Hi, we want to add a driving robot to our coding range for schools and keen kids of eight and up: a build-it-yourself car on mecanum wheels, run by a BBC micro:bit. It should drive forwards, sideways and diagonally, and spin on the spot. Our contract maker would build about 20,000 kits a year. It's a mid-priced product that schools buy by the class set, so cost matters, but a car that falls apart in lesson two costs us more.

It has to live in a classroom drawer: no more than 220 mm long, 145 mm wide and 120 mm high, and under 450 g ready to run. I want at least 0.2 m/s in every direction on a flat floor, even near the end of the charge, and it should get up a 10 degree ramp. Reckon on 3 W in use and two hours per charge, from one ordinary 3.7 V 18650 cell (18.4 x 65 mm) that recharges overnight over USB. The micro:bit V2 (51.6 x 42 x 1.6 mm, 1.27 mm edge contacts) must plug in and out, with its display in view. Everything must work with the building bricks that schools already own: 8 mm hole grid, 4.8 mm holes and 4.8 mm cross axles. Leave at least a dozen holes free for the kids' own additions. They build it without tools, take it apart and build it again. It must pass the toy safety rules for that age.

The maker is a toy moulder. Two limits: the slides in their moulds only pull square to the sides, never at a slant, and their assembly line does screws and push fits but no glue.

---

## What the lesson asks of the car

I design for 390 g, or 3.83 N. Four wheels without suspension can rock on two, so a wheel carries 0.956 N at rest and 1.91 N at worst.

- **Ramp:** 3.83 N x sin 10° / 4 x 32.5 mm = 0.005 N m per wheel.
- **Grip:** a mecanum roller pushes only along its own axis. At a friction of 0.7, a wheel slips at 0.7 x 0.956 N x 0.71 x 32.5 mm = 0.015 N m. That is the rated torque, as the floor accepts no more with all four wheels down. The slanted rollers also push a wheel sideways, at worst with 0.7 x 1.91 N x 0.71 = 0.95 N.
- **Abuse:** a child holds or twists a wheel. The drive must survive that.

## Fitting a car between brick holes

| Choice | Taken | Rejected |
|---|---|---|
| Chassis | three equal frames, 40 x 56, pinned at 48 pitch | one tray of 136 x 56: a larger mould, and little left to build |
| Rollers per wheel | nine, 11.4 across | twelve of that size: neighbouring axes pass 10.0 apart where the rollers need 11.0 |
| Gear stages | four | three: at 82 to 1, 4.3 to 1 each means 39 teeth on a 9-tooth pinion, 14.4 across the tips at the last gear's module of 0.35, in a case 13.7 wide inside |
| micro:bit | upright at the front | flat: its 42 plus the 77 long cell holder exceed the 94.5 long board |

The gearmotors hang under the end frames. Wheel centres lie 106 apart lengthways and 97 across. On top, two layers of two carrier beams hold the board, with the cell lengthwise and the micro:bit's display facing ahead. A sloping wing in front takes bumps and offers free holes. Its connectors have straight arms of 14, which keep it over 2 clear of the front tyres.

## A round wheel made of nine barrels

The rollers lie at 45 degrees, 26.8 from the axle. Their profile follows the wheel's 65 mm circle. Each tyre covers about 37 of its 40 degrees, and the wheel sinks by about 0.1 mm at each handover. Neighbouring rollers clear each other by 2.7.

A TPE tyre is moulded over an acetal core, which turns on a 1.5 steel pin. The outer hub grips the pins and the inner hub shuts them in, with three screws. The flange's teeth stay 1.1 inside the tread. Two wheels are left-handed and two right-handed, on opposite diagonals, so that the top rollers form an X from above. With its two sides driven opposite ways, the car thus spins on the spot.

## Torque, and a clutch for small hands

| | Value |
|---|---|
| Motor | 14,000 rpm, 1.3 mN m at stall |
| Reduction | 32/9 x 33/11 x 31/13 x 29/9 = 82.0 |
| Free speed | 171 rpm: 0.58 m/s forwards, 0.58 / 1.41 = 0.41 m/s on the diagonal |
| Torque available, at 0.9 per mesh and 0.56 A | 0.065 N m |
| Needed on the ramp / limit of grip | 0.005 / 0.015 N m |
| Clutch holds | 0.049 N m |

The motor could load the small teeth with four times what driving on four wheels asks. Six fingers on the output axle therefore sit in 18 notches in the last gear, and slip at about 0.06 N m. This is an estimate still to be tested. As they slip, the last mesh carries 0.06 / 5.04 mm = 11.9 N over a 4 mm face, about 28 MPa with a form factor of 0.3 (29 in the mesh before it), against some 65 at which acetal yields.

The wheel overhangs the front bearing by 16.3, with 11.9 between the bearings. With 1.91 N upward and 0.95 N sideways at the tread, the front one carries (1.91 x 28.2 + 0.95 x 32.5) / 11.9 = 7.1 N. The cross axle sees 1.91 x 13.5 + 0.95 x 32.5 = 57 N mm, or 8.1 MPa.

## Joints that a child can undo

Nylon pins snap into 4.8 holes. Their lips slope back at 30 degrees, so fingers pull them out again. Each motor hangs on two. A wheel's load and sideways push lever the motor about the frame's lower edge, 4 outside the pins and 40.5 above the floor: (1.91 x 20.5 + 0.95 x 40.5) / 4 = 19 N, or 9.7 N per pin. The wheels push on and are held by four sprung fingers in the hub, whose grip must beat the 0.95 N sideways; this is to be tested.

## Pieces at 20,000 kits a year

Every plastic piece is injection moulded, with 0.6 degrees of draft on most deep walls.

| Family | Material | What the mould asks |
|---|---|---|
| Frames, beams, connectors, fins | ABS | frames and beams part through the middle, so that both faces can be cored out; level holes need slides |
| Angle connectors | ABS | no slide can pull at a slant, so the mould halves form the slanted cross hole by turns |
| Pins | nylon (PA6) | core slides; flats on the collar for the gate |
| Cross axles, gears, output axles, roller cores | acetal | gears gated in a sunk dimple |
| Motor pinions | nylon (PA6) | gated on the face; quiet on acetal |
| Wheel hubs | ABS | two plates with a folded parting, no slides |
| Tyres | TPE | moulded over the core, so no glue |
| Motor cases | ABS | four slides for the pin holes |
| Servo shrouds | ABS | no slides |

There are 720,000 rollers a year, so a roller takes just one core, one tyre and one plain pin.

## One cell, bare pins and curious fingers

Motors, cell, holder, switch, screws, steel pins, sockets and plugs are bought. The slide switch is rated at 0.5 A, while four stalled motors draw over 2 A. It therefore works only the gate of a MOSFET, which cuts the cell off from all loads. The board also carries a fuse and a protection circuit for the cell, and a charger of 0.26 A with its USB socket. Each motor and the 5 V rail have resettable fuses. These circuits are specified, but their parts aren't drawn yet.

The servo pins carry the cell's supply. A plug set one pin along would short or reverse it, and could heat a lead until it burns a child. A shroud round each block of pins, 8.0 wide at its mouth and 0.8 taller than the pins, keeps such a plug off: 7.6 long, it would reach 3.8 + 2.5 = 6.3 from the middle row, where the wall stands at 4.0. Two screws from below hold each shroud. Plus is the middle row, so a plug turned round can't reverse the supply. One turned by a quarter lies along a single row, with no supply across it. Against other shorts, say by a paper clip, these pins have a resettable fuse of their own, which holds 1.1 A and trips at 2.2 A. At that current the two supply cores of a thin servo lead of 28 AWG give off 2 x 2.2² x 0.21 = 2.0 W per metre, which only warms it.

Each motor has a two-core lead with a keyed plug. The front leads run back through the 11.8 gap between the motors. All four wind their spare length round the rear cross member before they climb to the board.

## Who builds what

The factory assembles gearmotors and wheels, and screws the servo shrouds to the board. The board and the motors' leads must come ready soldered, as its line only does screws and push fits. The child then:

1. joins the frames with long pins and spacer beams;
2. pins on the motors, then the two layers of carrier beams;
3. adds wing and guard, then the board;
4. plugs in the leads, pushes on the wheels, and fits cell and micro:bit.

To exchange a worn gearmotor, one pulls off its wheel, unplugs and unwinds its lead, and pulls it down off its two pins.

## Check against the brief

| Target | Verdict |
|---|---|
| 220 x 145 x 120 mm | met: 196 x 129 x 113, with the fins turned outward |
| Under 450 g | met by estimate: 390 g |
| 0.2 m/s near the end of charge | met by calculation: at 3.0 V the wheels run free at 0.47 m/s and stall at 0.047 N m. At full grip torque that leaves 0.47 x (1 - 0.015 / 0.047) = 0.32 m/s forwards, and 0.32 / 1.41 = 0.23 m/s on the diagonal, where a reduction of 134 would manage only 0.16 m/s. Sideways running to be tested |
| 10 degree ramp | met by calculation: 0.005 against 0.015 N m |
| 3.7 V cell, 3 W, two hours | met with a new cell: 3.7 x 1.9 / 3 = 2.3 h. Once it holds less than 1.62 Ah, 85% of new, it must be replaced |
| Overnight charge | met by calculation: 1.9 Ah / 0.26 A = 7.3 h, plus the taper; charger and USB socket still to be drawn |
| micro:bit and brick interfaces | met as drawn: a slot of 51.8 for the 51.6 board, contacts at 1.27, holes at 8 pitch, holes and cross axles of 4.8. The fit with schools' own bricks is to be tested |
| Display in view | met: the second layer of carrier beams lifts the bottom row of lights to 84 mm, clear of the guard beam, whose top is at 79 mm. On a single layer that row would stand at 76 mm, hidden from straight ahead |
| A dozen free holes | met: nine in the wing beam, six on the middle frame's flanks |
| No tools, repeated building | no tools: met as drawn; wear of the pins, and their forces in a child's fingers, to be tested |
| Square slides, no glue | met: the mould halves form the only slanted holes, and tyres are moulded on |
| Toy safety | to be tested to EN 71 and EN IEC 62115, including the shrouds and the fuse that guard the servo pins. The board still needs a guard against a cell put in backwards |
| Mid price | not costed; 32 moulded shapes are much tooling for 20,000 kits, so the maker must price tools and pieces before release |

Trade-offs, some of them still open:

- Without suspension, one wheel goes light on an uneven floor and the car drifts.
- The motor pins work in tension; their pull-out force is to be tested. If it is under 9.7 N, the lips need a steeper back.
- The friction fits need moulds that hold 0.02 mm. The maker has yet to confirm this; otherwise the fits need more spring.
- The servo pins carry cell voltage. That suits 3.3 to 6 V brick servos, not standard hobby servos. Near the end of the charge, at 3.0 V, it is too low even for those, unless these pins get a step-up supply.
- The other bare pin headers have no key, so a plug can go on one pin along. Before release they need shrouds or keyed sockets too.
- The roller pins and spindles are longer than the standard lists, and must be cut to within 0.05 mm.

design.py (build123d, millimetres) builds the pieces and their assembly, and ends with product, the parts list, where each made piece names the folder of its shop programs. Its other words: bodies: what moves as one, the first standing still; joins: how the copies of a body hold; joints: a tree, each at 0 in the pose drawn; stops: copies that meet at the end of a range; couples: gears, screws, belts and cables; rolls: how it runs on the floor; cables: drawn only; order: each copy with the way it comes from, and how far; show: about six seconds of the product at work; along: threaded on before the wire is fixed; yearly: how many are made in a year; spec: the ratings, loads, sizes and flows of such a product; drives: what moves each axis. Part 1 of 2:

FILE: design.py
"""Mecanum micro:bit car: a frame of pinned beams on four brick gearmotors. The front is -x, the left side -y."""
import math
from functools import cache

from build123d import *


UP, DOWN = (Align.CENTER, Align.CENTER, Align.MIN), (Align.CENTER, Align.CENTER, Align.MAX)
CUT, COMMON = Mode.SUBTRACT, Mode.INTERSECT
DRAFT = 0.6
TAPER = math.tan(math.radians(DRAFT))
SIDES, FLIP = (-1, 1), Rot(180, 0, 0)

# Technic brick standard: hole grid, pin hole, counterbore, cross axle and stud. Its friction fits need moulds that hold 0.02
GRID, HALF = 8, 4
HOLE_D, CBORE_D, CBORE_H, LEAD_IN = 4.8, 6.2, 0.8, 0.25
AXLE_D, AXLE_ARM, AXLE_GRIP = 4.8, 1.8, 0.03
STUD_D, STUD_H, BRICK_H = 4.8, 1.7, 9.6

# Beams and frames
BEAM_W, BEAM_WALL, RING_D, POCKET_H = 7.8, 1, 7.7, 2.8
FRAME_X, FRAME_Y = 2 * GRID, 3 * GRID  # corner holes
FRAME_PITCH = 6 * GRID
BARREL_D = 6.8

# Pins
PIN_D, PIN_BORE, COLLAR_D, COLLAR_H = 4.76, 3.2, 6, 0.7
LIP_D, LIP_FLATS, NOSE_D, SLOT_W, SLOT_L = 5.2, 4.84, 4.5, 1.2, 6
LIP_ROOM = LIP_D + 0.3  # a window for the lip, where a hole has no counterbore
LIP_RAMP, LIP_LAND = 30, 0.1  # the lip's back slopes so that fingers pull the pin out again
LIP_RISE = (LIP_D - PIN_D) / 2 / math.tan(math.radians(LIP_RAMP))
GRIP = GRID - CBORE_H - 0.2  # the lip starts in the hole's lead-in
RIB_D, FIN_RIB_D, RIB_W, RIB_Z = 4.9, 5.04, 1, 5.8  # friction ribs
BEAD_D, BEAD_SLOT_L = 5.1, 8  # the long pin's middle catch
BOARD_PIN_L, BOARD_PIN_SLOTS = 3, (4.6, 5.3)  # the short end, through the board; the slots below and above
WAIST_W, WAIST_L = 2.4, 1.6  # short arms are thinned at their roots, to spring as lightly as the long ones

# Wing
ELBOW, ARM_L, FLUTE, SHUT_OFF = 45, 12, 2, 4
STRAIGHT_L = 14  # keeps the wing over 2 clear of the front tyres, which it would graze at 12
WING_Y, FORK_W = 6 * GRID, 2 * GRID
FIN_PLATE, FIN_TIP, FIN_TIP_Z = 1.6, 26.5, -2
FIN_OUTLINE = [(0, -3.2), (0, 8), (2.5, 12), (7, 12), (30.5, 5.5), (32.5, -1.5), (30.5, -4.5), (18, -4.5), (16, -3.2)]
FIN_GROOVES, FIN_GROOVE_H = [(13.5, 7, 4.5, 0.9, 45), (21.5, 4.8, 4, 0.9, 55), (10.5, 0.3, 4.5, 1.6, 105)], 0.4  # x, y, length, width, turn

# Wheels; z is the axle, outward from the wheel's middle
WHEEL_R, WHEEL_W, WHEEL_X, WHEEL_Y = 32.5, 29, 53, 48.5
ROLLERS, ROLLER_R, ROLLER_ANGLE, TYRE_L = 9, 26.8, 45, 26
PITCH = 360 / ROLLERS
CORE_D, CORE_L, CORE_END_D, CORE_BORE = 4.6, 28.2, 5.6, 1.7
CORE_RIB_D, CORE_RIB_L = 5.8, 3  # keys the tyre
ROLLER_PIN_D, ROLLER_PIN_L = 1.5, 33
SEAT_GRIP, SEAT_PLAY, FUNNEL = 0.04, 0.1, 0.3  # the outer hub grips each pin, and the inner one takes its free end in by a funnel
FACE_Z, HUB_WALL = WHEEL_W / 2, 1.6
LUG_IN, LUG_OUT = 14.3, 17.8  # the lug's faces, along the roller
TOOTH = [(13, 27.4), (20, 31), (25, 31.4), (31, 30.6)]  # angle and radius of the flange's corners, which stay off the floor when the wheel leans in its play
CROWN_R, CROWN_SLOPE = 27.5, 0.6  # the flange's face falls away outside this radius
DENT_APEX, DENT_TIP, DENT_END = (37.5, 19.8), (30, 29.5), (47, 27)
CUP_R, FLOOR_R, FLOOR_Z, FLOOR_T = 20, 12, -5.5, 4
HUB_SCREW_R, HUB_BOSS_D, HUB_SEAT_Z, HUB_SEAT_T = 18.5, 4, -11.4, 1.5
HUB_SCREW_D, HUB_SCREW_L = 1.7, 6
HUB_SOCKET_D, HUB_SOCKET_H = 3.75, 3  # the screw bosses plug into sockets, which clock the halves
FINGER_GRIP, FINGER_LAND, FINGER_SLIT, AXLE_PLAY = 0.08, 2, 1, 0.06  # the boss is slit into four fingers that grip the axle
ENTRY_ANGLE, AXLE_ENTRY, HUB_ENTRY = 12, 1.2, 0.7  # lead-ins of cross axle and cross hole
HUB_GATE, HUB_GATE_D = (45, GRID), 2  # angle and radius of a post behind the floor, which keeps the gate's scar off the fingers

# Gearmotor; the origin lies on the output's axis, level with the ears' inner faces
CASE_L, CASE_W, CASE_H, CASE_WALL, CASE_R = 24.2, 16, BRICK_H, 1.15, 0.8
CASE_X = WHEEL_X - FRAME_PITCH  # the case's middle
EAR_HOLE_Z = 5.2  # the ears' pin holes clear the stud sockets by a wall
LID_H, COVER_H, CAP_T, STEP_H = 2.4, 3.6, 1, 1.2
DECK_Z, DECK_T, INSIDE_R = 1.5, 1, 0.6
POST_X, POST_Y, POST_D, WELL_D, PEG_D, PEG_H = 10.2, 6.2, 3.3, 2.9, 1.2, 1.5
CASE_SCREW_D, CASE_SCREW_L = 1.4, 5
SPINDLE_X, MOTOR_X = 6.6, 11.7
# The four meshes from the motor on: module, teeth of pinion and wheel, centre distance, the wheel's z and its width
MESHES = [(0.25, 9, 32, MOTOR_X - SPINDLE_X, 3, 0.8), (0.3, 11, 33, SPINDLE_X, 4.3, 1), (0.3, 13, 31, SPINDLE_X, 5.8, 1.7), (0.35, 9, 29, SPINDLE_X, 8, 4)]
SHIFT, PINION_ADDENDUM, WHEEL_ADDENDUM, TIP_GAP, BACKLASH = 0.45, 0.95, 1.2, 0.15, 0.04  # long teeth stay in mesh through the bearings' play
RATIOS, GEAR_Z = [mesh[2] / mesh[1] for mesh in MESHES], [mesh[4] for mesh in MESHES]
OUTPUT_Z, TEETH_TOP, PINION_L, BORE_PLAY = GEAR_Z[3], GEAR_Z[3] + MESHES[3][5], 2.2, 0.05
GATE_R, OUTPUT_GATE_R, DIMPLE_D, DIMPLE_H = 2.8, 3.7, 1.4, 0.25  # a dimple in each gear's back sinks the gate's scar, and each wheel runs 0.5 over what lies under it
SPINDLE_D, SPINDLE_L, SPINDLE_GRIP = 1, 14, 0.01  # it stands on z = 0
SPINDLE_STOP = SPINDLE_L + 0.2  # blind holes shut the spindle in
PIVOT_D, PIVOT_L, PIVOT_Z, PIVOT_BOSS_D, PIVOT_GRIP = 1.5, 16, -1.2, 3.4, 0.04  # the output's steel shaft; its foot is the rear bearing and takes the thrust
JOURNAL_D, JOURNAL_PLAY, JOURNAL_TOP, END_PLAY = 8.7, 0.08, 14.6, 0.2  # the front bearing
NECK_D, AXLE_Z, TURRET_D, TURRET_TOP = 5.4, 16.2, 11, 16
LENGTH_BAND = 0.05  # either way, on the steel pins that stand between blind holes
# Slip clutch in the output gear: six fingers of the axle lie in notches, and spring 0.18 inward (1.1 % strain) at about 0.06 N m
CLUTCH_D, CLUTCH_WEB, CLUTCH_PLAY, NOTCHES, NOTCH_H, NOTCH_R = 7.1, 0.8, 0.05, 18, 1, 3.07
PAWLS, PAWL_R, PAWL_T, PAWL_W, NOSE_W, NOSE_FLAT = 6, 3.25, 0.85, 2.2, 1, 0.2
WEB_Z, HEAD_Z = OUTPUT_Z + CLUTCH_WEB, 13.2
CLUTCH_HOLD = 0.049  # N m that it passes without slipping
CAN_D, CAN_FLATS, CAN_L, CAN_BOSS_D, SHAFT_D, SHAFT_FLAT, SHAFT_L = 10, 8, 12, 4, 1, 0.8, 3.2  # M10 motor
RIM_Z = {1: CASE_H, -1: DECK_Z - CAN_L}  # the body's rims, under the cover and under the lid
LID_FLOOR = RIM_Z[-1] - LID_H + CAP_T
TAB_Y, TAB_L, WIRE_D = 3.6, 1, 1.3
MOTOR_RPM, MOTOR_STALL, MESH_EFFICIENCY = 14000, 0.0013, 0.9
STALL_AMPS, DRIVEN_AMPS = 0.6, 0.56  # at 3.7 V on the motor's tabs; from a full cell through bridge, shunt and resettable fuse

# Expansion board and what stands on it; x and y as on the car
BOARD_X, BOARD_W, BOARD_T, BOARD_R = (-43, 51.5), 56, 1.6, 3
BOARD_HOLES = [(x, s * FRAME_Y) for x in (-4 * GRID, 5 * GRID) for s in SIDES]  # pinned across one diagonal
RING_HOLES, RING_HOLE_D = [(-12 + k * GRID, s * 23.4) for s in SIDES for k in range(5)], 4
LEG_W, LEG_HOLE, LEG_GRIP = 0.64, 1, 0.02
TAIL_L, LEG_L = 3.4, 2.3  # legs of sockets, switch and holder; of headers and buzzer. Every joint lies beside the carrier beams or in a counterbore
FOOT_L = 1.9  # the port and bus headers stand over the beams, and are surface-mounted
HEADER_PITCH, HEADER_H, XH_PITCH, PH_PITCH = 2.54, 8.5, 2.5, 2  # pin header, JST XH and JST PH standards
XH_SIZE, PH_SIZE, SOCKET_WALL, PLUG_TOP = (7.4, 5.8, 7), (9.9, 4.5, 6), 0.7, 8.6
PORT_HEADERS, PORT_WAYS = [(-27.5, s * 19, s * 90) for s in SIDES], 7  # x, y, turn
BUS_HEADERS, BUS_WAYS = [(-17.8, s * 16.5, s * 90) for s in SIDES], 5
SERIAL_HEADER = (-33.2, -15.5, -90)
SERVO_HEADERS = [[(9.1, s * (13.1 + row * HEADER_PITCH), 0) for s in SIDES] for row in range(3)]  # ground, plus, signal
SHROUD_ROOM, SHROUD_WALL, SHROUD_H = (10.8, 8.2), 1, HEADER_H + 0.8  # keeps a servo plug, 7.6 long, from going on one pin along
SHROUD_BOSS_D, SHROUD_BOSS_H, SHROUD_SCREW_X = 3.4, 5, 7
SHROUD_SCREWS = [(x + s * SHROUD_SCREW_X, y) for x, y, _ in SERVO_HEADERS[1] for s in SIDES]
FUSE_AT, FUSE_SIZE = (21.5, 14.5, 0), (4.5, 3.2, 1)
POWER_HEADERS = [(47.3, -16.7 - row * HEADER_PITCH, 0) for row in range(2)]  # ground, plus
HEADERS = [(at, ways) for places, ways in (*[(row, 4) for row in SERVO_HEADERS], (POWER_HEADERS, 2), ([SERIAL_HEADER], 4)) for at in places]
SURFACE_HEADERS = [(at, ways) for places, ways in ((BUS_HEADERS, BUS_WAYS), (PORT_HEADERS, PORT_WAYS)) for at in places]
MOTOR_SOCKETS = [(-11.8, -14.4, 0), (-11.8, 14.4, 180), (-4, 14.4, 180), (-4, -14.4, 0)]
SENSOR_SOCKETS = [(-22.5, -15.2, 90), (48, -10.4, 90)]
SWITCH_AT = (29.6, -19.1, 0)
SWITCH_SIZE, SWITCH_TRAVEL, SWITCH_PITCH, SWITCH_HOLE = (12.7, 6.9, 6), 4, 4.7, 1.5
BUZZER_AT, BUZZER_D, BUZZER_H, BUZZER_PITCH = (32, 23.2, 0), 9, 6, 4
HOLDER_X, HOLDER_W, HOLDER_WALL, HOLDER_LEGS = (-32.5, 44.5), 19.8, 1.5, (-30, 42)
CLIP_X, CLIP_L, CLIP_H, CLIP_GRIP = (-12.5, 23.5), 18, 8, 0.75
CELL_D, CELL_L, CELL_Z, CELL_X, CELL_PLAY = 18.4, 65, 11.4, 36.2, 0.3  # 18650 standard; CELL_X is its minus end
EDGE_X, EDGE_SIZE, EDGE_FLOOR = -38.6, (6.4, 56, 12.2), 4.8
EDGE_WAYS, EDGE_PITCH, EDGE_ROW = 40, 1.27, 2.6  # micro:bit edge connector standard
BIT_W, BIT_H, BIT_T = 51.6, 42, 1.6
BIT_RINGS = [(x, 7.6) for x in (-22, -11.4, 0, 11.4, 22)]
BIT_PASSIVES = [(-19.5, 25.5), (-18.5, 22.5), (-15.5, 31.5), (-13.5, 32), (-11.5, 31.5), (-10, 29.5), (-7, 24), (-9, 20), (-11.5, 18.5), (-13.5, 18.5), (-11, 15),
                (-14, 12), (-18, 15), (-3.5, 27), (-6.5, 39.5), (4.5, 29), (6, 25), (8, 23.5), (10.5, 22), (10.5, 27), (14, 30), (19.5, 19), (21, 26.5), (22, 23)]

# Heights and places on the car
FRAME_Z = WHEEL_R + CASE_W / 2 + HALF
CARRIER_Z = FRAME_Z + GRID
BOARD_Z = CARRIER_Z + GRID + HALF  # on two layers of carrier beams, so that the display looks over the guard
PARTS_Z = BOARD_Z + BOARD_T
EAR_Y = FRAME_Y - EAR_HOLE_Z
NOSE_X = -FRAME_PITCH - FRAME_X


def polar(angle, radius, z=0):
    return Vector(radius * math.cos(math.radians(angle)), radius * math.sin(math.radians(angle)), z)


def turned(points):
    """A profile of (radius, z) points, to be revolved about z."""
    with BuildSketch(Plane.XZ) as profile:
        with BuildLine():
            Polyline(points, close=True)
        make_face()
    return profile.sketch


def drafted(outline, start, end):
    """The outline's faces, extruded from z = start to z = end and narrowing by the mould's draft."""
    way, prisms = math.copysign(1, end - start), []
    for face in outline.faces():
        with BuildPart() as prism:
            extrude(Pos(0, 0, start) * face, abs(end - start), dir=(0, 0, way))
            draft(prism.faces().filter_by(Axis.Z, reverse=True), Plane((0, 0, start), z_dir=(0, 0, way)), DRAFT)
        prisms.append(prism.part)
    return prisms


def slab(outline):
    """One grid thick, with draft both ways from the parting in its middle."""
    return drafted(outline, 0, HALF) + drafted(outline, 0, -HALF)


def cross(plane, grow=0):
    """The section of a cross axle."""
    with BuildSketch(plane) as section:
        Rectangle(GRID, AXLE_ARM + grow)
        Rectangle(AXLE_ARM + grow, GRID)
        Circle((AXLE_D + grow) / 2, mode=COMMON)
    return section.sketch


def blind_hole(d, depth, lead_in, flare=0):
    """The room of a hole with its floor on z = 0 and a chamfer at its mouth."""
    with BuildPart(mode=Mode.PRIVATE) as hole:
        revolve(turned([(0, 0), (d / 2, 0), (d / 2 + flare, depth - lead_in), (d / 2 + flare + lead_in, depth), (0, depth)]), Axis.Z)
    return hole.part


def hole_outline(waist):
    """A pin hole from its narrowest place, at z = waist, out to its counterbore at z = HALF."""
    neck = HALF - CBORE_H
    return [(HOLE_D / 2, waist), (HOLE_D / 2 + (neck - LEAD_IN - waist) * TAPER, neck - LEAD_IN), (HOLE_D / 2 + 0.12, neck),
            (CBORE_D / 2, neck), (CBORE_D / 2 + CBORE_H * TAPER, HALF), (0, HALF)]


@cache
def pin_hole():
    """The room of a pin hole through one grid of wall, along z, with a counterbore at each end."""
    with BuildPart() as hole:
        revolve(turned([(r, -z) for r, z in hole_outline(0)[:0:-1]] + hole_outline(0)), Axis.Z)
    return hole.part


@cache
def side_hole():
    """A pin hole that one slide forms from +z; a groove or window takes the place of its far counterbore."""
    with BuildPart() as hole:
        revolve(turned([(0, 0.4 - HALF), *hole_outline(0.4 - HALF)]), Axis.Z)
    return hole.part


@cache
def web_pocket():
    """The two three-cornered rooms that core a beam out between two holes, down from z = HALF."""
    with BuildPart() as pocket:
        with BuildSketch(mode=Mode.PRIVATE) as outline:
            Rectangle(GRID, BEAM_W - 2 * BEAM_WALL)
            with GridLocations(GRID, 0, 2, 1):
                Circle(RING_D / 2, mode=CUT)
            Rectangle(GRID, 2.8, mode=CUT)
            fillet(outline.vertices(), 0.25)
        add(drafted(outline.sketch, HALF, HALF - POCKET_H))
    return pocket.part


# ---------------------------------------------------------------- beams and frames

@cache
def beam(holes):
    with BuildPart() as body:
        with BuildSketch(mode=Mode.PRIVATE) as outline:
            SlotOverall(holes * GRID - 0.1, BEAM_W)
        add(slab(outline.sketch))
        with GridLocations(GRID, 0, holes, 1):
            add(pin_hole(), mode=CUT)
        with GridLocations(GRID, 0, holes - 1, 1), Locations(Rot(0, 0, 0), Rot(180, 0, 0)):
            add(web_pocket(), mode=CUT)
    return body.part


def make_spacer_beam():
    return beam(5)


def make_orange_beam():
    return beam(7)


def make_carrier_beam():
    return beam(13)


def make_wing_beam():
    return beam(15)


@cache
def frame_side_rooms():
    """The rooms that open to the frame's +x side and to its +y side."""
    with BuildPart() as long_side:
        with Locations(Plane.YZ.offset(FRAME_X)), GridLocations(2 * GRID, 0, 3, 1):
            add(side_hole())
    with BuildSketch() as ends:  # pockets between the outer side holes and the corners
        Rectangle(2 * FRAME_X - HOLE_D - 2 * BEAM_WALL, BEAM_W - 2 * BEAM_WALL)
        SlotCenterToCenter(2 * GRID, RING_D, mode=CUT)
        fillet(ends.vertices(), 0.25)
    crescents = drafted(ends.sketch, HALF, HALF - POCKET_H)
    with BuildPart() as short_side:
        with Locations(Location((0, FRAME_Y, 0), (-90, 0, 0))):
            with GridLocations(GRID, 0, 3, 1):
                add(side_hole())
            with GridLocations(GRID, 0, 2, 1):
                add(web_pocket())
            add(crescents)
    return long_side.part, short_side.part


@cache
def barrel_pocket():
    """The room above the barrel of a side hole in the frame's long side."""
    with BuildPart() as pocket:
        with BuildSketch(mode=Mode.PRIVATE) as outline:
            Rectangle(GRID - 2 * (CBORE_H + BEAM_WALL), 2 * GRID - RING_D)
        add(drafted(outline.sketch, HALF, BEAM_WALL))
        Cylinder(BARREL_D / 2, GRID, rotation=(0, 90, 0), mode=CUT)
    return pocket.part


@cache
def make_frame():
    with BuildPart() as frame:
        with BuildSketch(mode=Mode.PRIVATE) as outline:
            RectangleRounded(2 * FRAME_X + GRID, 2 * FRAME_Y + GRID, HALF)
            Rectangle(2 * FRAME_X - GRID, 2 * FRAME_Y - GRID, mode=CUT)
            with GridLocations(0, 2 * GRID, 1, 3):  # grooves inside take the place of counterbores
                Rectangle(2 * (FRAME_X - HALF + CBORE_H), CBORE_D + 0.2, mode=CUT)
            Rectangle(2 * GRID + CBORE_D + 0.2, 2 * (FRAME_Y - HALF + CBORE_H), mode=CUT)
        add(slab(outline.sketch))
        with GridLocations(2 * FRAME_X, 2 * GRID, 2, 4):
            add(pin_hole(), mode=CUT)
        with PolarLocations(0, 2):
            add(frame_side_rooms(), mode=CUT)
        with GridLocations(2 * FRAME_X, 2 * GRID, 2, 3), Locations(Rot(0, 0, 0), Rot(180, 0, 0)):
            add(barrel_pocket(), mode=CUT)
    return frame.part


# ---------------------------------------------------------------- pins and axles

def pin_end(length, grip):
    """The outline of a pin's end; the snap lip begins after grip."""
    return [(PIN_D / 2, grip), (LIP_D / 2, grip + LIP_RISE), (LIP_D / 2, grip + LIP_RISE + LIP_LAND), (NOSE_D / 2, length - 0.05), (PIN_BORE / 2, length - 0.05)]


def shank(outline, collar):
    """The revolved outline and a collar between those heights. Lips are oval, as the arms spring one way only; the collar's flats take the gate."""
    with BuildPart() as body:
        revolve(turned(outline), Axis.Z)
        with BuildSketch():
            SlotOverall(LIP_D + 0.04, LIP_FLATS)
        extrude(amount=2 * GRID, both=True, mode=COMMON)
        with BuildSketch(Plane.XY.offset(collar[0])):
            Circle(COLLAR_D / 2)
            Rectangle(GRID, LIP_FLATS, mode=COMMON)
            Circle(PIN_BORE / 2 + 0.2, mode=CUT)
        extrude(amount=collar[1] - collar[0])
    return body.part


def pin(length, grip, collar=(-COLLAR_H, COLLAR_H), slots=(SLOT_L, SLOT_L)):
    """A hollow pin, slotted at both ends: one grid long below z = 0, and that long above."""
    lower, half = [(r, -z) for r, z in pin_end(GRID, GRIP)], (length + GRID) / 2
    with BuildPart() as body:
        add(shank([*lower[::-1], *pin_end(length, grip), (PIN_BORE / 2 - half * TAPER, half - GRID)], collar))
        with Locations((0, 0, -GRID)):
            Box(SLOT_W, GRID, slots[0], align=UP, mode=CUT)
        with Locations((0, 0, length)):
            Box(SLOT_W, GRID, slots[1], align=DOWN, mode=CUT)
    return body.part


def friction_pin(rib_d):
    with BuildPart() as body:
        add(pin(GRID, GRIP))
        with BuildSketch(Plane.XY.offset(RIB_Z), Plane.XY.offset(-RIB_Z - RIB_W)):  # ribs on the springy arms rub in the hole
            Circle(rib_d / 2)
            Circle(PIN_D / 2 - 0.3, mode=CUT)
            Rectangle(GRID, RIB_W, mode=COMMON)
        extrude(amount=RIB_W)
    return body.part


def make_pin():
    return friction_pin(RIB_D)


def make_fin_pin():
    return friction_pin(FIN_RIB_D)


def make_long_pin():
    rise = (BEAD_D - LIP_FLATS) / 2 / math.tan(math.radians(LIP_RAMP))
    with BuildPart() as bead:
        with BuildSketch(Plane.XY.offset(GRID - CBORE_H)):
            SlotOverall(BEAD_D, LIP_FLATS)
        extrude(amount=CBORE_H)
        revolve(turned([(PIN_BORE / 2 + 0.2, GRIP), (PIN_D / 2 - 0.1, GRIP), (BEAD_D / 2 + 0.02, GRID - CBORE_H + rise + 0.1), (BEAD_D / 2 + 0.02, GRID - rise - 0.1),
                        (PIN_D / 2 - 0.1, GRID + 0.2), (PIN_BORE / 2 + 0.2, GRID + 0.2)]), Axis.Z, mode=COMMON)
    with BuildPart() as body:
        add([pin(2 * GRID, GRID + GRIP, slots=(SLOT_L, SLOT_L - 1)), bead.part])
        with Locations((0, 0, GRID - SLOT_L)):  # lets the bead spring in
            Box(WAIST_W, GRID, BEAD_SLOT_L, align=UP, mode=CUT)
    return body.part


def make_board_pin():
    with BuildPart() as body:
        add(pin(BOARD_PIN_L, BOARD_T - 0.05, (-COLLAR_H, 0), BOARD_PIN_SLOTS))
        with Locations((0, 0, BOARD_PIN_SLOTS[0] - GRID - WAIST_L), (0, 0, BOARD_PIN_L - BOARD_PIN_SLOTS[1])):
            Box(WAIST_W, GRID, WAIST_L, align=UP, mode=CUT)
    return body.part


def make_axle_pin():
    with BuildPart() as body:
        add(shank([(0, 0), (PIN_D / 2, 0), *pin_end(GRID, GRIP), (PIN_BORE / 2, 1), (0, 1)], (0, COLLAR_H)))
        with Locations((0, 0, GRID)):
            Box(SLOT_W, GRID, SLOT_L, align=DOWN, mode=CUT)
        extrude(cross(Plane.XY), 0.5 - GRID, dir=(0, 0, 1))
        chamfer(body.edges().group_by(Axis.Z)[0].filter_by(GeomType.CIRCLE), 0.4)
    return body.part


def make_axle():
    with BuildPart() as axle:
        extrude(cross(Plane.XY), GRID - 0.1, both=True)
        chamfer(axle.edges().filter_by(GeomType.CIRCLE), 0.4)
        with Locations((0, 0, -6), (0, 0, 6)):  # notches for a fingernail
            Torus(AXLE_D / 2 + 0.2, 0.6, mode=CUT)
    return axle.part


# ---------------------------------------------------------------- wing

ARMS = [(0, STRAIGHT_L), (180 + ELBOW, ARM_L)]
ARM_PLANES = [Plane(origin=polar(a, length), x_dir=(0, 0, 1), z_dir=polar(a, 1)) for a, length in ARMS]
WINDOWS = [(-1, 2.4, 1), (2.4, 5.6, -1), (5.6, GRID + 1, 1)]  # from, to, and the side that is open
WINDOW_LAP = 0.05


def stretch(start, stop, way):
    """A slice of the slanted arm, measured from its end. It widens towards +z or -z, so that the mould's halves shut on a slope."""
    lean = way * HALF * math.tan(math.radians(SHUT_OFF))
    with BuildPart() as wedge:
        with BuildSketch(Plane(origin=ARM_PLANES[1].origin, x_dir=polar(ELBOW, 1), z_dir=polar(ELBOW - 90, 1))):
            Polygon((start + lean, -HALF), (stop - lean, -HALF), (stop + lean, HALF), (start - lean, HALF), align=None)
        extrude(amount=HALF, both=True)
    return wedge.part


def window(start, stop, way):
    """Opens a stretch of the slanted arm's cross hole to the +z or -z side."""
    with BuildPart() as room:
        with BuildSketch(mode=Mode.PRIVATE) as outline:
            with Locations(Rot(0, 0, 180 + ELBOW) * Pos(ARM_L, 0, 0)):
                Rectangle(2 * GRID + 0.1, AXLE_D + 0.1)
        add(drafted(outline.sketch, way * HALF, 0))
        add(stretch(start - WINDOW_LAP, stop + WINDOW_LAP, way), mode=COMMON)
    return room.part


@cache
def make_angle_connector():
    with BuildPart() as connector:
        for end, (_, length) in zip(ARM_PLANES, ARMS):
            with BuildSketch(end):
                Circle(BEAM_W / 2 - 0.1)
                with GridLocations(2 * FLUTE + GRID, 2 * FLUTE + GRID, 2, 2):
                    Rectangle(GRID, GRID, mode=CUT)
            extrude(amount=-length)
        with BuildSketch(mode=Mode.PRIVATE) as eye:
            Circle(BEAM_W / 2)
        add(slab(eye.sketch))
        add(pin_hole(), mode=CUT)
        for end in ARM_PLANES:
            extrude(cross(end, -AXLE_GRIP), -GRID, mode=CUT)
        for start, stop, way in WINDOWS:  # no slide pulls askew, so the two mould halves form the slanted cross hole by turns
            add(window(start, stop, way), mode=CUT)
    return connector.part


def make_tee_connector():
    with BuildPart() as tee:
        add(beam(3))
        with BuildSketch(Plane.YZ):
            with Locations((GRID, 0)):
                Circle(BEAM_W / 2)
            with Locations((BEAM_W / 2 - 0.4, 0)):
                Rectangle(GRID - BEAM_W / 2 + 0.4, BEAM_W, align=(Align.MIN, Align.CENTER))
        extrude(amount=HALF - 0.05, both=True)
        with Locations((0, GRID, 0)):
            extrude(cross(Plane.YZ.shift_origin((0, GRID, 0)), -AXLE_GRIP), HALF, both=True, mode=CUT)
            Box(5, 1, GRID, mode=CUT)  # slit that lets the cross hole spring
    return tee.part


def make_fork_connector():
    with BuildPart() as fork:
        with BuildSketch(mode=Mode.PRIVATE) as outline:
            with Locations((0, GRID)):
                RectangleRounded(FORK_W, BEAM_W, 3)
            with GridLocations(FORK_W - HALF, 0, 2, 1):
                Rectangle(HALF, GRID, align=(Align.CENTER, Align.MIN))
                Rectangle(HALF, BEAM_W)
        add(slab(outline.sketch))
        with BuildSketch(Plane.YZ):  # round ends of the prongs
            with Locations((HALF, 0)):
                Rectangle(2 * GRID, GRID, align=(Align.MIN, Align.CENTER))
            SlotCenterPoint((HALF, 0), (0.4, 0), GRID + 0.1)
        extrude(amount=GRID + 1, both=True, mode=COMMON)
        with Locations((-HALF, GRID), (HALF, GRID)):
            add(pin_hole(), mode=CUT)
        with Locations(Pos(0, GRID), Pos(0, GRID) * Rot(180, 0, 0)):
            add(web_pocket(), mode=CUT)
        extrude(cross(Plane.YZ, -AXLE_GRIP), GRID + 1, both=True, mode=CUT)
    return fork.part


FIN_AXIS = Location((HALF, 0, 0), (0, -90, 0))


def fin_socket():
    """Hangs from the plate, between the pin's collar and its lip, and is round below the axis."""
    with BuildPart() as socket:
        with BuildSketch(mode=Mode.PRIVATE) as outline:
            with Locations((HALF, 0)):
                Rectangle(GRID - 2 * CBORE_H, RING_D - 0.3)
        add(drafted(outline.sketch, HALF, -HALF))
        with BuildSketch(Plane.YZ), Locations((0, HALF)):
            SlotCenterToCenter(GRID, RING_D - 0.34, rotation=90)
            Rectangle(GRID, GRID)
        extrude(amount=GRID, mode=COMMON)
    return socket.part


@cache
def make_left_fin():
    """The pin's axis is x, and the plate's outer face lies at z = HALF."""
    with BuildPart() as fin:
        with BuildSketch(Plane.XY.offset(HALF - FIN_PLATE)) as plate:
            Polygon(*FIN_OUTLINE[::-1], align=None)
            fillet(plate.vertices(), 1.5)
        extrude(amount=FIN_PLATE)
        add(fin_socket())
        with BuildSketch(Plane.XY.offset(HALF)):
            for x, y, length, width, turn in FIN_GROOVES:
                with Locations((x, y)):
                    SlotOverall(length, width, rotation=turn)
        extrude(amount=-FIN_GROOVE_H, mode=CUT)
        with BuildSketch(mode=Mode.PRIVATE) as spine:  # ends in a block
            with Locations((GRID + 1.5, 0)):
                Rectangle(FIN_TIP - GRID - 1.5, 1.2, align=(Align.MIN, Align.CENTER))
            with Locations((FIN_TIP, 0)):
                RectangleRounded(GRID - 1, BEAM_W - 0.4, 0.8)
        add(drafted(spine.sketch, HALF - FIN_PLATE, FIN_TIP_Z))
        with BuildSketch(mode=Mode.PRIVATE) as pockets:
            with Locations((FIN_TIP, 0)), GridLocations(2.9, 0, 2, 1):
                Rectangle(1.8, 5)
        add(drafted(pockets.sketch, FIN_TIP_Z, HALF - FIN_PLATE), mode=CUT)
        with Locations(FIN_AXIS):
            add(side_hole(), mode=CUT)
        with Locations((GRID, 0, 0)):  # room for the pin's lip
            Box(2 * CBORE_H + 0.1, LIP_ROOM, LIP_ROOM, mode=CUT)
    return fin.part


def make_right_fin():
    with BuildPart() as fin:
        add(mirror(make_left_fin(), Plane.XZ, mode=Mode.PRIVATE))
    return fin.part


# ---------------------------------------------------------------- wheels

def roller_place(hand=1):
    """The first roller, with its axis as z. On a left hub (hand 1) its outer end leads counter-clockwise."""
    return Pos(ROLLER_R, 0, 0) * Rot(-hand * (90 - ROLLER_ANGLE), 0, 0)


ROLLER_AXIS = (roller_place() * Pos(0, 0, 1)).position - roller_place().position


def on_lug(angle, radius, along):
    """The point over that place of the flange which lies so far along the roller's axis."""
    p = polar(angle, radius)
    return Vector(p.X, p.Y, (along - p.Y * ROLLER_AXIS.Y) / ROLLER_AXIS.Z)


@cache
def dent(inner):
    """The wedge by which the flange is folded in to face a roller's end: on its outer side, or one wall further in."""
    tip = on_lug(*DENT_TIP, LUG_OUT)
    apex, end = polar(*DENT_APEX, FACE_Z), polar(*DENT_END, FACE_Z)
    back = Plane(origin=tip, z_dir=(tip - apex).cross(end - apex)).offset(-HUB_WALL * inner)
    lug = Plane(origin=ROLLER_AXIS * LUG_IN, z_dir=ROLLER_AXIS) if inner else Plane(origin=tip, z_dir=ROLLER_AXIS)
    with BuildPart() as wedge:
        with BuildSketch():
            Polygon(polar(DENT_APEX[0] - 30, 16), polar(5, 38), polar(55, 38), polar(55, 16), align=None)
        extrude(amount=FACE_Z if not inner else FACE_Z - HUB_WALL / 2)
        split(bisect_by=back, keep=Keep.TOP)
        split(bisect_by=lug, keep=Keep.TOP)
    return wedge.part


def pin_pocket(play):
    """The seat of a roller pin's end. It opens towards the wheel's middle as a funnel, and the other hub half shuts the pin in."""
    end, half = ROLLER_PIN_L / 2 + 0.2, (ROLLER_PIN_D + play) / 2
    along = lambda s, off: (s * ROLLER_AXIS.Y + off * ROLLER_AXIS.Z, s * ROLLER_AXIS.Z - off * ROLLER_AXIS.Y)
    first, last = along(LUG_IN - 1, -2 * half), along(end, half)
    wall = [(half, 0), (half, 0.5), (half + FUNNEL, 2.5), (half + FUNNEL, GRID)]
    with BuildPart() as pocket:
        with BuildSketch(Plane(roller_place()).offset(LUG_IN - 0.5)):
            with BuildLine():
                Polyline(wall + [(-x, y) for x, y in reversed(wall)])
                ThreePointArc((-half, 0), (0, -half), (half, 0))
            make_face()
        extrude(amount=HALF, dir=ROLLER_AXIS)
        with BuildSketch(Plane.YZ.offset(ROLLER_R)):
            Polygon((first[0], 6), (last[0] + 2 * FUNNEL, 6), last, along(end, -2 * half), first, align=None)
        extrude(amount=HALF, both=True, mode=COMMON)
    return pocket.part


def crown(radius):
    """All that lies under the flange's face, out to that radius."""
    return turned([(0, 0), (radius, 0), (radius, FACE_Z - (radius - CROWN_R) * CROWN_SLOPE), (CROWN_R, FACE_Z), (0, FACE_Z)])


@cache
def flange():
    """The folded, nine-toothed flange of a left hub, without its middle."""
    with BuildPart() as disc:
        with Locations((0, 0, FACE_Z)):
            Cylinder(WHEEL_R + 1, HUB_WALL, align=DOWN)
        with PolarLocations(0, ROLLERS):
            add(dent(True))
            add(dent(False), mode=CUT)
        revolve(crown(WHEEL_R + 2), Axis.Z, mode=COMMON)
        with BuildSketch(mode=Mode.PRIVATE) as outline:
            Polygon(*[polar(a + k * PITCH, r) for k in range(ROLLERS) for a, r in TOOTH], align=None)
            fillet(outline.vertices(), 2.5)
        add(drafted(outline.sketch, FACE_Z, 0), mode=COMMON)
    return disc.part


def cross_taper(z, length, grow):
    """A cross section that narrows from z upward by the angle of a lead-in."""
    with BuildPart() as taper:
        loft([cross(Plane.XY.offset(z), grow), cross(Plane.XY.offset(z + length), grow - 2 * length * math.tan(math.radians(ENTRY_ANGLE)))], ruled=True)
    return taper.part


def axle_hole():
    """The hub's cross hole: tight at the fingers' tips, and free behind them."""
    with BuildPart() as hole:
        extrude(cross(Plane.XY.offset(FLOOR_Z), -FINGER_GRIP), -GRID)
        extrude(cross(Plane.XY.offset(FLOOR_Z), AXLE_PLAY), FINGER_LAND - GRID)
    return hole.part


@cache
def make_left_outer_hub():
    spigot_r, floor_in = FLOOR_R + HUB_WALL / 2, FLOOR_Z - FLOOR_T
    with BuildPart() as hub:
        add(flange())
        with PolarLocations(0, ROLLERS):
            add(pin_pocket(-SEAT_GRIP), mode=CUT)
        with BuildSketch(mode=Mode.PRIVATE) as bosses:  # screw bosses, each tied to the cup by a rib
            with PolarLocations(HUB_SCREW_R, 3):
                Circle(HUB_BOSS_D / 2)
        add(drafted(bosses.sketch, FACE_Z - HUB_WALL, HUB_SEAT_Z + HUB_SEAT_T))
        with BuildSketch(mode=Mode.PRIVATE) as ribs:
            with PolarLocations(HUB_SCREW_R, 3):
                Rectangle(HUB_SCREW_R - FLOOR_R, 1.3, align=(Align.MAX, Align.CENTER))
        add(drafted(ribs.sketch, FACE_Z - HUB_WALL, FLOOR_Z - 1))
        revolve(turned([(0, floor_in), (spigot_r - 0.4, floor_in), (spigot_r, floor_in + 0.4), (spigot_r, FLOOR_Z - 1.2), (FLOOR_R + HUB_WALL - 0.3, FLOOR_Z - 1.2),
                        (CUP_R + HUB_WALL - 0.4, FACE_Z - HUB_WALL), (CUP_R - 1, FACE_Z - 0.5), (0, FACE_Z - 0.5)]), Axis.Z)
        revolve(turned([(0, FLOOR_Z), (FLOOR_R, FLOOR_Z), (CUP_R, FACE_Z), (0, FACE_Z)]), Axis.Z, mode=CUT)
        with Locations((0, 0, floor_in)):
            Cone(BEAM_W / 2 - 0.05, BEAM_W / 2, HALF, align=DOWN)
        with Locations(polar(*HUB_GATE, floor_in)):
            Cone(HUB_GATE_D / 2, HUB_GATE_D / 2 + 0.1, HALF, align=DOWN)
        with BuildSketch(Plane.XY.offset(FLOOR_Z)) as pockets:  # the floor is cored out between its five holes
            Circle(FLOOR_R - 1.2)
            Circle(BEAM_W / 2, mode=CUT)
            with PolarLocations(GRID, 4):
                Circle(GRID / 2, mode=CUT)
                Rectangle(GRID + 2, HALF, mode=CUT)
            fillet(pockets.vertices(), 0.3)
        extrude(amount=HUB_WALL - FLOOR_T, mode=CUT)
        with Locations((0, 0, FLOOR_Z - HALF)), PolarLocations(GRID, 4):
            add(pin_hole(), mode=CUT)
        add(axle_hole(), mode=CUT)
        add(cross_taper(floor_in - HALF, HUB_ENTRY + 0.1, 2 * HUB_ENTRY * math.tan(math.radians(ENTRY_ANGLE)) - FINGER_GRIP), mode=CUT)
        with BuildSketch(mode=Mode.PRIVATE) as slits:
            with PolarLocations(HALF - 1, 4):
                Rectangle(2.4, FINGER_SLIT)
        add(drafted(slits.sketch, floor_in - HALF, floor_in), mode=CUT)
        with Locations((0, 0, HUB_SEAT_Z + HUB_SEAT_T)), PolarLocations(HUB_SCREW_R, 3):
            Cone(0.42 * HUB_SCREW_D, 0.37 * HUB_SCREW_D, HUB_SCREW_L, align=UP, mode=CUT)
    return hub.part


@cache
def make_left_inner_hub():
    seat_r, floor_in, seat = FLOOR_R + HUB_WALL / 2 + 0.22, FLOOR_Z - FLOOR_T, HUB_SEAT_Z + HUB_SEAT_T
    with BuildPart() as hub:
        add(flange(), rotation=(180, 0, 0))
        with PolarLocations(0, ROLLERS):
            add(pin_pocket(SEAT_PLAY), rotation=(180, 0, 0), mode=CUT)
        revolve(turned([(0, 0.5 - FACE_Z), (CUP_R, 0.5 - FACE_Z), (CUP_R + 0.3, HUB_WALL - FACE_Z), (seat_r + 1.5, floor_in + 1), (seat_r + 1.4, floor_in + 2.6), (0, floor_in + 2.6)]), Axis.Z)
        with Locations((0, 0, 0.5 - FACE_Z)), PolarLocations(HUB_SCREW_R, 3):
            Cone(3, 2.85, FACE_Z - 0.5 + seat + HUB_SOCKET_H, align=UP)
        revolve(turned([(0, -FACE_Z), (CUP_R, -FACE_Z), (seat_r, floor_in), (seat_r, 0), (0, 0)]), Axis.Z, mode=CUT)
        with Locations((0, 0, HUB_SEAT_Z)), PolarLocations(HUB_SCREW_R, 3):
            Cylinder(1.75, HALF, align=DOWN, mode=CUT)
            Cylinder(HUB_SCREW_D / 2 + 0.15, HALF, mode=CUT)
        with Locations((0, 0, seat)), PolarLocations(HUB_SCREW_R, 3):
            add(blind_hole(HUB_SOCKET_D, HUB_SOCKET_H, 0.4, HUB_SOCKET_H * TAPER), mode=CUT)
    return hub.part


def other_hand(hub):
    with BuildPart() as mirrored:
        add(mirror(hub, Plane.XZ, mode=Mode.PRIVATE))
    return mirrored.part


def make_right_outer_hub():
    return other_hand(make_left_outer_hub())


def make_right_inner_hub():
    return other_hand(make_left_inner_hub())


@cache
def make_roller_core():
    half = [(CORE_RIB_D / 2, CORE_RIB_L / 2), (CORE_D / 2, CORE_RIB_L / 2), (CORE_D / 2 - 0.15, TYRE_L / 2), (CORE_END_D / 2, TYRE_L / 2),
            (CORE_END_D / 2, CORE_L / 2 - 0.2), (CORE_END_D / 2 - 0.2, CORE_L / 2), (CORE_BORE / 2 + 0.15, CORE_L / 2), (CORE_BORE / 2, CORE_L / 2 - 0.3)]
    with BuildPart() as core:
        revolve(turned(half + [(r, -z) for r, z in reversed(half)]), Axis.Z)
    return core.part


def tyre_radius(s):
    """The roller's radius at s along it, such that the wheel's outline is a circle."""
    return WHEEL_R - math.hypot(ROLLER_R, s * ROLLER_AXIS.Y)


def make_roller_tyre():
    end = TYRE_L / 2
    with BuildPart() as tyre:
        with BuildSketch(Plane.XZ):
            with BuildLine():
                ThreePointArc((tyre_radius(end), -end), (tyre_radius(0), 0), (tyre_radius(end), end))
                Polyline((tyre_radius(end), end), (CORE_BORE, end), (CORE_BORE, -end), (tyre_radius(end), -end))
            make_face()
        revolve(axis=Axis.Z)
        fillet(tyre.edges().filter_by(GeomType.CIRCLE).filter_by(lambda e: e.is_closed and e.radius > CORE_D / 2), 0.5)
        revolve(turned([(tyre_radius(0) - 0.12, 0), (tyre_radius(0) + 0.1, -0.3), (tyre_radius(0) + 0.1, 0.3)]), Axis.Z, mode=CUT)  # seam
        add(make_roller_core(), mode=CUT)
    return tyre.part


# ---------------------------------------------------------------- gearmotor

def teeth(mesh, is_wheel, z):
    """The involute outline of that mesh's wheel or pinion at height z, with a tooth on +x."""
    module, pinion, wheel, centres = MESHES[mesh][:4]
    shifts = SHIFT, centres / module - (pinion + wheel) / 2 - SHIFT
    tips = module * (pinion / 2 + shifts[0] + PINION_ADDENDUM), module * (wheel / 2 + shifts[1] + WHEEL_ADDENDUM)
    count, tip_r, root_r = (pinion, wheel)[is_wheel], tips[is_wheel], centres - tips[not is_wheel] - module * TIP_GAP
    pitch_r = module * count / 2
    base_r = pitch_r * math.cos(math.radians(20))
    involute = lambda r: math.tan(a := math.acos(min(base_r / r, 1))) - a
    thick = module * (math.pi / 2 + 2 * shifts[is_wheel] * math.tan(math.radians(20))) - BACKLASH * is_wheel
    half = lambda r: math.degrees(thick / (2 * pitch_r) + involute(pitch_r) - involute(r))
    start_r = max(base_r, root_r)
    radii = (start_r, (2 * start_r + tip_r) / 3, tip_r)
    with BuildSketch(Plane.XY.offset(z)) as outline:
        with BuildLine():
            for k in range(count):
                at, step = k * 360 / count, 360 / count
                ThreePointArc([polar(at - half(r), r) for r in radii])
                Line(polar(at - half(tip_r), tip_r), polar(at + half(tip_r), tip_r))
                ThreePointArc([polar(at + half(r), r) for r in reversed(radii)])
                gap = (polar(at + half(start_r), start_r), polar(at + step / 2, root_r), polar(at + step - half(start_r), start_r))
                ThreePointArc(gap) if start_r > root_r else Line(gap[0], gap[2])
        make_face()
    return outline.sketch


def d_cut(plane, grow=0):
    """The section of the motor's shaft end."""
    with BuildSketch(plane) as section:
        Circle((SHAFT_D + grow) / 2)
        with Locations((SHAFT_FLAT - SHAFT_D, 0)):
            Rectangle(SHAFT_D + grow, 2 * SHAFT_D, mode=COMMON)
    return section.sketch


def make_pinion():
    with BuildPart() as pinion:
        extrude(teeth(0, False, 0), PINION_L)
        extrude(d_cut(Plane.XY, -0.02), PINION_L, mode=CUT)
    return pinion.part


def gate_dimple(radius, z):
    with BuildPart() as dimple, Locations((radius, 0, z)):
        Cone(DIMPLE_D / 2, DIMPLE_D / 2 - DIMPLE_H / 2, DIMPLE_H, align=UP)
    return dimple.part


def compound(mesh, top, shaft_d):
    """The wheel of that mesh with the pinion of the next on it, free on its shaft."""
    z, width = MESHES[mesh][4:]
    with BuildPart() as gear:
        extrude(teeth(mesh, True, 0), width)
        extrude(teeth(mesh + 1, False, width), top - z - width)
        with Locations(Pos(0, 0, top - z) * FLIP):
            add(blind_hole(shaft_d + BORE_PLAY, top - z, 0.15), mode=CUT)
        add(gate_dimple(GATE_R, 0), mode=CUT)
    return gear.part


def make_compound_gear():
    return compound(0, GEAR_Z[2], SPINDLE_D)


def make_second_gear():
    return compound(1, OUTPUT_Z, PIVOT_D)


def make_long_gear():
    return compound(2, TEETH_TOP, SPINDLE_D)


def nose_outline(grow=0):
    """The section of a clutch finger's tip, on +x, with flanks at 45 degrees."""
    side = [(PAWL_R - PAWL_T, NOSE_W / 2), (PAWL_R + grow - (NOSE_W - NOSE_FLAT) / 2, NOSE_W / 2), (PAWL_R + grow, NOSE_FLAT / 2)]
    return [(x, -y) for x, y in side] + side[::-1]


def make_output_gear():
    """A toothed cup. Its outside is the front journal, and the clutch's notches ring its floor."""
    rim, top = CLUTCH_D / 2, WEB_Z + NOTCH_H
    with BuildPart() as gear:
        extrude(teeth(3, True, OUTPUT_Z), TEETH_TOP - OUTPUT_Z)
        revolve(turned([(0, TEETH_TOP), (JOURNAL_D / 2, TEETH_TOP), (JOURNAL_D / 2, JOURNAL_TOP - 0.2), (JOURNAL_D / 2 - 0.2, JOURNAL_TOP), (0, JOURNAL_TOP)]), Axis.Z)
        revolve(turned([(0, WEB_Z), (NOTCH_R, WEB_Z), (NOTCH_R, top - 0.3), (PAWL_R + 0.1, top), (rim - 0.05, top), (rim, HEAD_Z), (rim, JOURNAL_TOP - 0.15),
                        (rim + 0.15, JOURNAL_TOP), (0, JOURNAL_TOP)]), Axis.Z, mode=CUT)
        with BuildSketch(Plane.XY.offset(WEB_Z)), PolarLocations(0, NOTCHES):
            Polygon(*nose_outline(0.01), align=None)
        extrude(amount=NOTCH_H, mode=CUT)
        with Locations((0, 0, OUTPUT_Z)):
            Cylinder((PIVOT_D + BORE_PLAY) / 2, CLUTCH_WEB, align=UP, mode=CUT)
        add(gate_dimple(OUTPUT_GATE_R, OUTPUT_Z), mode=CUT)
    return gear.part


def pawl():
    """A clutch finger: it narrows from the axle's head to its nose, so that it bends evenly."""
    tip, nose = WEB_Z + 0.1, WEB_Z + NOTCH_H + 0.1
    with BuildPart() as finger:
        for z, width, thick in ((nose, NOSE_W, PAWL_T), (HEAD_Z, PAWL_W, PAWL_T + 2 * (HEAD_Z - nose) * TAPER)):
            with BuildSketch(Plane.XY.offset(z)), Locations((PAWL_R - PAWL_T / 2, 0)):
                Rectangle(thick, width)
        loft(ruled=True)
        with BuildSketch(Plane.XY.offset(tip)):
            Polygon(*nose_outline(), align=None)
        extrude(amount=nose - tip)
    return finger.part


def make_output_axle():
    """The cross axle, with the head that centres it in the output gear and the clutch's fingers."""
    head_r, hub_r, foot, entry = (CLUTCH_D - CLUTCH_PLAY) / 2, PIVOT_BOSS_D / 2, WEB_Z + 0.05, AXLE_Z + GRID - 0.2 - AXLE_ENTRY
    with BuildPart() as axle:
        revolve(turned([(0, foot), (hub_r - 0.05, foot), (hub_r, HEAD_Z), (head_r, HEAD_Z), (head_r, JOURNAL_TOP), (NECK_D / 2, JOURNAL_TOP), (NECK_D / 2, AXLE_Z), (0, AXLE_Z)]), Axis.Z)
        with PolarLocations(0, PAWLS):
            add(pawl())
        with Locations(Pos(0, 0, PIVOT_Z + PIVOT_L) * FLIP):
            add(blind_hole(PIVOT_D - PIVOT_GRIP, PIVOT_Z + PIVOT_L - foot, 0.15), mode=CUT)
        extrude(cross(Plane.XY.offset(AXLE_Z)), entry - AXLE_Z)
        add(cross_taper(entry, AXLE_ENTRY, 0))
    return axle.part


SCREW_POSTS = [(CASE_X + s * POST_X, s * POST_Y) for s in SIDES]
PEG_POSTS = [(x, -y) for x, y in SCREW_POSTS]
EARS = [(CASE_X + s * FRAME_X, 0) for s in SIDES]
NOTCH_W = 2 * WIRE_D - 0.2


def case_outline(less=0):
    with BuildSketch() as outline:
        with Locations((CASE_X, 0)):
            RectangleRounded(CASE_L - 2 * less, CASE_W - 2 * less, CASE_R)
    return outline.sketch


def case_room(post=POST_D):
    """The room between the walls and the four corner posts."""
    with BuildSketch() as room:
        with Locations((CASE_X, 0)):
            Rectangle(CASE_L - 2 * CASE_WALL, CASE_W - 2 * CASE_WALL)
            with GridLocations(2 * POST_X + 2, 2 * POST_Y + 2, 2, 2):
                RectangleRounded(post + 2, post + 2, post / 2, mode=CUT)
    return room.sketch

def screw_wells():
    """The corners of a cap in which the screws' heads lie."""
    with BuildSketch() as wells:
        with Locations(*[(x + math.copysign(1, y), y + math.copysign(1, y)) for x, y in SCREW_POSTS]):
            RectangleRounded(WELL_D + 2, WELL_D + 2, WELL_D / 2)
    return wells.sketch


def body_room(rim, floor, ribs=()):
    """The room from one of the body's rims to the deck, less those ribs, with its corners rounded."""
    with BuildPart() as room:
        add(drafted(case_room(), rim, floor))
        if ribs:
            add(ribs, mode=CUT)
        fillet([edge for edge in room.edges() if abs(edge.center().Z - rim) > 0.01 and is_ridge(room.part, edge)], INSIDE_R)
    return room.part


def is_ridge(shape, edge):
    """Whether the shape has a sharp outside corner at that edge."""
    at = edge @ 0.5
    first, second = (face.normal_at(at) for face in shape.faces() if edge in face.edges())
    return first.dot(second) < 0.9 and not shape.is_inside(at + (first - second) * 0.02)


@cache
def make_motor_body():
    with BuildPart() as body:
        add(drafted(case_outline(), 0, RIM_Z[-1]))
        with BuildSketch(mode=Mode.PRIVATE) as ears:
            with Locations((CASE_X, 0)):
                RectangleRounded(2 * FRAME_X + GRID - 0.2, CASE_W, 0.3)
        add(drafted(ears.sketch, 0, BRICK_H))
        with Locations(*[(x, 0, BRICK_H) for x, _ in EARS]):
            with GridLocations(0, GRID, 1, 2):
                Cylinder(STUD_D / 2, STUD_H, align=UP)
            Box(GRID, 0.6, 0.4, align=DOWN, mode=CUT)  # groove between the ear's two bricks
        with Locations((CASE_X, 0, 0)), GridLocations(2 * FRAME_X + GRID, 0, 2, 1):
            Box(0.7, 0.6, BRICK_H, align=UP, mode=CUT)
        with Locations(*EARS):
            Box(STUD_D, GRID + STUD_D, STUD_H + 0.1, align=UP, mode=CUT)  # socket for two standard studs
        with Locations(*[Location((x, s * HALF, EAR_HOLE_Z), (-s * 90, 0, 0)) for x, _ in EARS for s in SIDES]):
            add(side_hole(), mode=CUT)
        with BuildSketch(mode=Mode.PRIVATE) as relief:  # room for the pins' lips
            with Locations(*EARS):
                Rectangle(LIP_ROOM, 2 * (GRID - GRIP))
        add(drafted(relief.sketch, 0, EAR_HOLE_Z + LIP_ROOM / 2), mode=CUT)
        add(body_room(RIM_Z[1], DECK_Z + DECK_T), mode=CUT)
        with BuildSketch(mode=Mode.PRIVATE) as feet:  # rib against the motor's flat, the feet of spindle and output shaft, and a rib that bears the push of fitting a wheel
            with Locations((MOTOR_X - CAN_FLATS / 2 - 0.02, 0)):
                Rectangle(1.2, CASE_W - CASE_WALL, align=(Align.MAX, Align.CENTER))
                RectangleRounded(2.6, 3, 0.5, align=(Align.MAX, Align.CENTER))
            Rectangle(CASE_L - 2 * CASE_X - CASE_WALL, 1.2)
            Circle(PIVOT_BOSS_D / 2 + 0.1)
        add(body_room(RIM_Z[-1], DECK_Z, drafted(feet.sketch, DECK_Z, PIVOT_Z - 1)), mode=CUT)
        for x, top, floor, bore in ((0, GEAR_Z[1], PIVOT_Z, PIVOT_D + BORE_PLAY), (SPINDLE_X, GEAR_Z[0], 0, SPINDLE_D - SPINDLE_GRIP)):  # seats of the lowest gears
            with Locations((x, 0, DECK_Z)):
                Cylinder(bore / 2 + 0.9, top - DECK_Z, align=UP)
            with Locations((x, 0, floor)):
                add(blind_hole(bore, top - floor, 0.15), mode=CUT)
        with Locations(Pos(MOTOR_X, 0, DECK_Z + DECK_T) * FLIP):  # the can's boss sets the first mesh
            add(blind_hole(CAN_BOSS_D, DECK_T, 0.15), mode=CUT)
        for way, end in ((1, DOWN), (-1, UP)):
            with Locations((0, 0, RIM_Z[way])):
                with Locations(*SCREW_POSTS):
                    Cone(*(0.38 * CASE_SCREW_D, 0.42 * CASE_SCREW_D)[::way], CASE_SCREW_L - STEP_H + 0.6, align=end, mode=CUT)
                with Locations(*PEG_POSTS):
                    Cylinder(PEG_D / 2 + 0.08, PEG_H + 0.5, align=end, mode=CUT)
    return body.part


def case_cap(way, height):
    """A tray that closes the case at its +z or -z end, on two pegs and two sunk screws."""
    rim, grows = RIM_Z[way], UP if way > 0 else DOWN
    with BuildPart() as cap:
        add(drafted(case_outline(0.1), rim, rim + way * height))
        add(drafted(case_room(WELL_D + 2), rim, rim + way * (height - CAP_T)), mode=CUT)
        with Locations((0, 0, rim)):
            with Locations(*PEG_POSTS):
                Cone(*(PEG_D / 2, PEG_D / 2 - 0.05)[::-way], PEG_H, align=DOWN if way > 0 else UP)
            with Locations(*SCREW_POSTS):
                Cylinder(CASE_SCREW_D / 2 + 0.1, height, align=grows, mode=CUT)
        extrude(Pos(0, 0, rim + way * STEP_H) * screw_wells(), way * height, mode=CUT)
    return cap.part


def make_motor_cover():
    ceiling = CASE_H + COVER_H - CAP_T
    with BuildPart() as cover:
        add(case_cap(1, COVER_H))
        with BuildSketch(mode=Mode.PRIVATE) as nose:  # holds the spindle's end
            SlotCenterPoint((SPINDLE_X / 2, 0), (SPINDLE_X, 0), 3.2)
        add(drafted(nose.sketch, ceiling, SPINDLE_STOP + CAP_T))
        with Locations((0, 0, ceiling)):  # turret over the journal
            Cone(TURRET_D / 2, TURRET_D / 2 - 0.1, TURRET_TOP - ceiling, align=UP)
            Cylinder(NECK_D / 2 + 0.2, GRID, align=UP, mode=CUT)
        for x, floor, bore in ((0, JOURNAL_TOP + END_PLAY, JOURNAL_D + JOURNAL_PLAY), (SPINDLE_X, SPINDLE_STOP, SPINDLE_D + 0.02)):
            with Locations(Pos(x, 0, floor) * FLIP):
                add(blind_hole(bore, floor - ceiling, 0.25), mode=CUT)
    return cover.part


def make_motor_lid():
    with BuildPart() as lid:
        add(case_cap(-1, LID_H))
        with Locations((MOTOR_X, 0, LID_FLOOR)):  # pad behind the motor
            Cylinder(1.8, RIM_Z[-1] - LID_FLOOR, align=UP)
            Cylinder(0.8, LID_H, align=UP, mode=CUT)
        with Locations((CASE_X - CASE_L / 2, 0, LID_FLOOR)):  # pinches the lead against a pull
            Box(4 * CASE_WALL, NOTCH_W, LID_H, align=UP, mode=CUT)
    return lid.part


def make_motor_can():
    with BuildPart() as can:
        with BuildSketch():
            Circle(CAN_D / 2)
            Rectangle(CAN_FLATS, CAN_D, mode=COMMON)
        extrude(amount=-CAN_L)
        fillet(can.faces().sort_by(Axis.Z)[-1].edges(), 0.6)
        Cylinder(CAN_BOSS_D / 2, 0.6, align=UP)
        with Locations((0, 0, -CAN_L / 2)):
            Cylinder(3.3, CAN_L - 2, mode=CUT)  # between the magnets
        with Locations((0, 0, 0.4 - CAN_L)):
            Cylinder(SHAFT_D / 2 + 0.01, CAN_L + 1, align=UP, mode=CUT)
        with Locations((0, -TAB_Y, -CAN_L), (0, TAB_Y, -CAN_L)):
            Box(1.2, 0.3, TAB_L, align=DOWN)
    return can.part


def make_motor_rotor():
    with BuildPart() as rotor:
        with BuildSketch(Plane.XY.offset(-1.1)):  # three wound poles
            Circle(3.1)
            with PolarLocations(2.6, 3):
                Rectangle(2, 0.8, mode=CUT)
        extrude(amount=-7)
        with Locations((0, 0, -CAN_L / 2)):
            Cylinder(1, CAN_L - 2.2)  # commutator
        with Locations((0, 0, 0.5 - CAN_L)):
            Cylinder(SHAFT_D / 2, CAN_L - 0.5 + SHAFT_L - PINION_L, align=UP)
        extrude(d_cut(Plane.XY.offset(SHAFT_L)), -PINION_L)
        chamfer(rotor.edges().group_by(Axis.Z)[-1], 0.1)
    return rotor.part


# ---------------------------------------------------------------- electrics

def legs(at, count, pitch):
    """Where the legs of a part stand on the board."""
    x, y, turn = at
    return [(x + p.X, y + p.Y) for p in (polar(turn, (k - (count - 1) / 2) * pitch) for k in range(count))]


def feet(at, count):
    """Where the pins of a surface-mount header stand; their feet point forward and back by turns."""
    return [(x, y, 180 * (k % 2 == 0)) for k, (x, y) in enumerate(legs(at, count, HEADER_PITCH))]


HEADER_LEGS = [legs(at, ways, HEADER_PITCH) for at, ways in HEADERS]


def leg_holes():
    rows = [(MOTOR_SOCKETS, 2, XH_PITCH), (SENSOR_SOCKETS, 4, PH_PITCH), ([BUZZER_AT], 2, BUZZER_PITCH)]
    return sum(HEADER_LEGS, []) + [p for places, count, pitch in rows for at in places for p in legs(at, count, pitch)]


def make_expansion_board():
    with BuildPart() as board:
        with BuildSketch():
            with Locations((sum(BOARD_X) / 2, 0)):
                RectangleRounded(BOARD_X[1] - BOARD_X[0], BOARD_W, BOARD_R)
            for holes, d in ((BOARD_HOLES, HOLE_D), (RING_HOLES, RING_HOLE_D), (leg_holes(), LEG_HOLE), (SHROUD_SCREWS, CASE_SCREW_D + 0.2),
                             (legs(SWITCH_AT, 3, SWITCH_PITCH) + [(x, 0) for x in HOLDER_LEGS], SWITCH_HOLE)):
                with Locations(*holes):
                    Circle(d / 2, mode=CUT)
        extrude(amount=BOARD_T)
    return board.part


def make_header_pin():
    with BuildPart() as post:
        with Locations((0, 0, -LEG_L)):
            Box(LEG_W, LEG_W, HEADER_H + LEG_L, align=UP)
    return post.part


def make_port_pin():
    with BuildPart() as post:
        Box(LEG_W, LEG_W, HEADER_H, align=UP)
        Box(FOOT_L, LEG_W, LEG_W, align=(Align.MIN, Align.CENTER, Align.MIN))
    return post.part
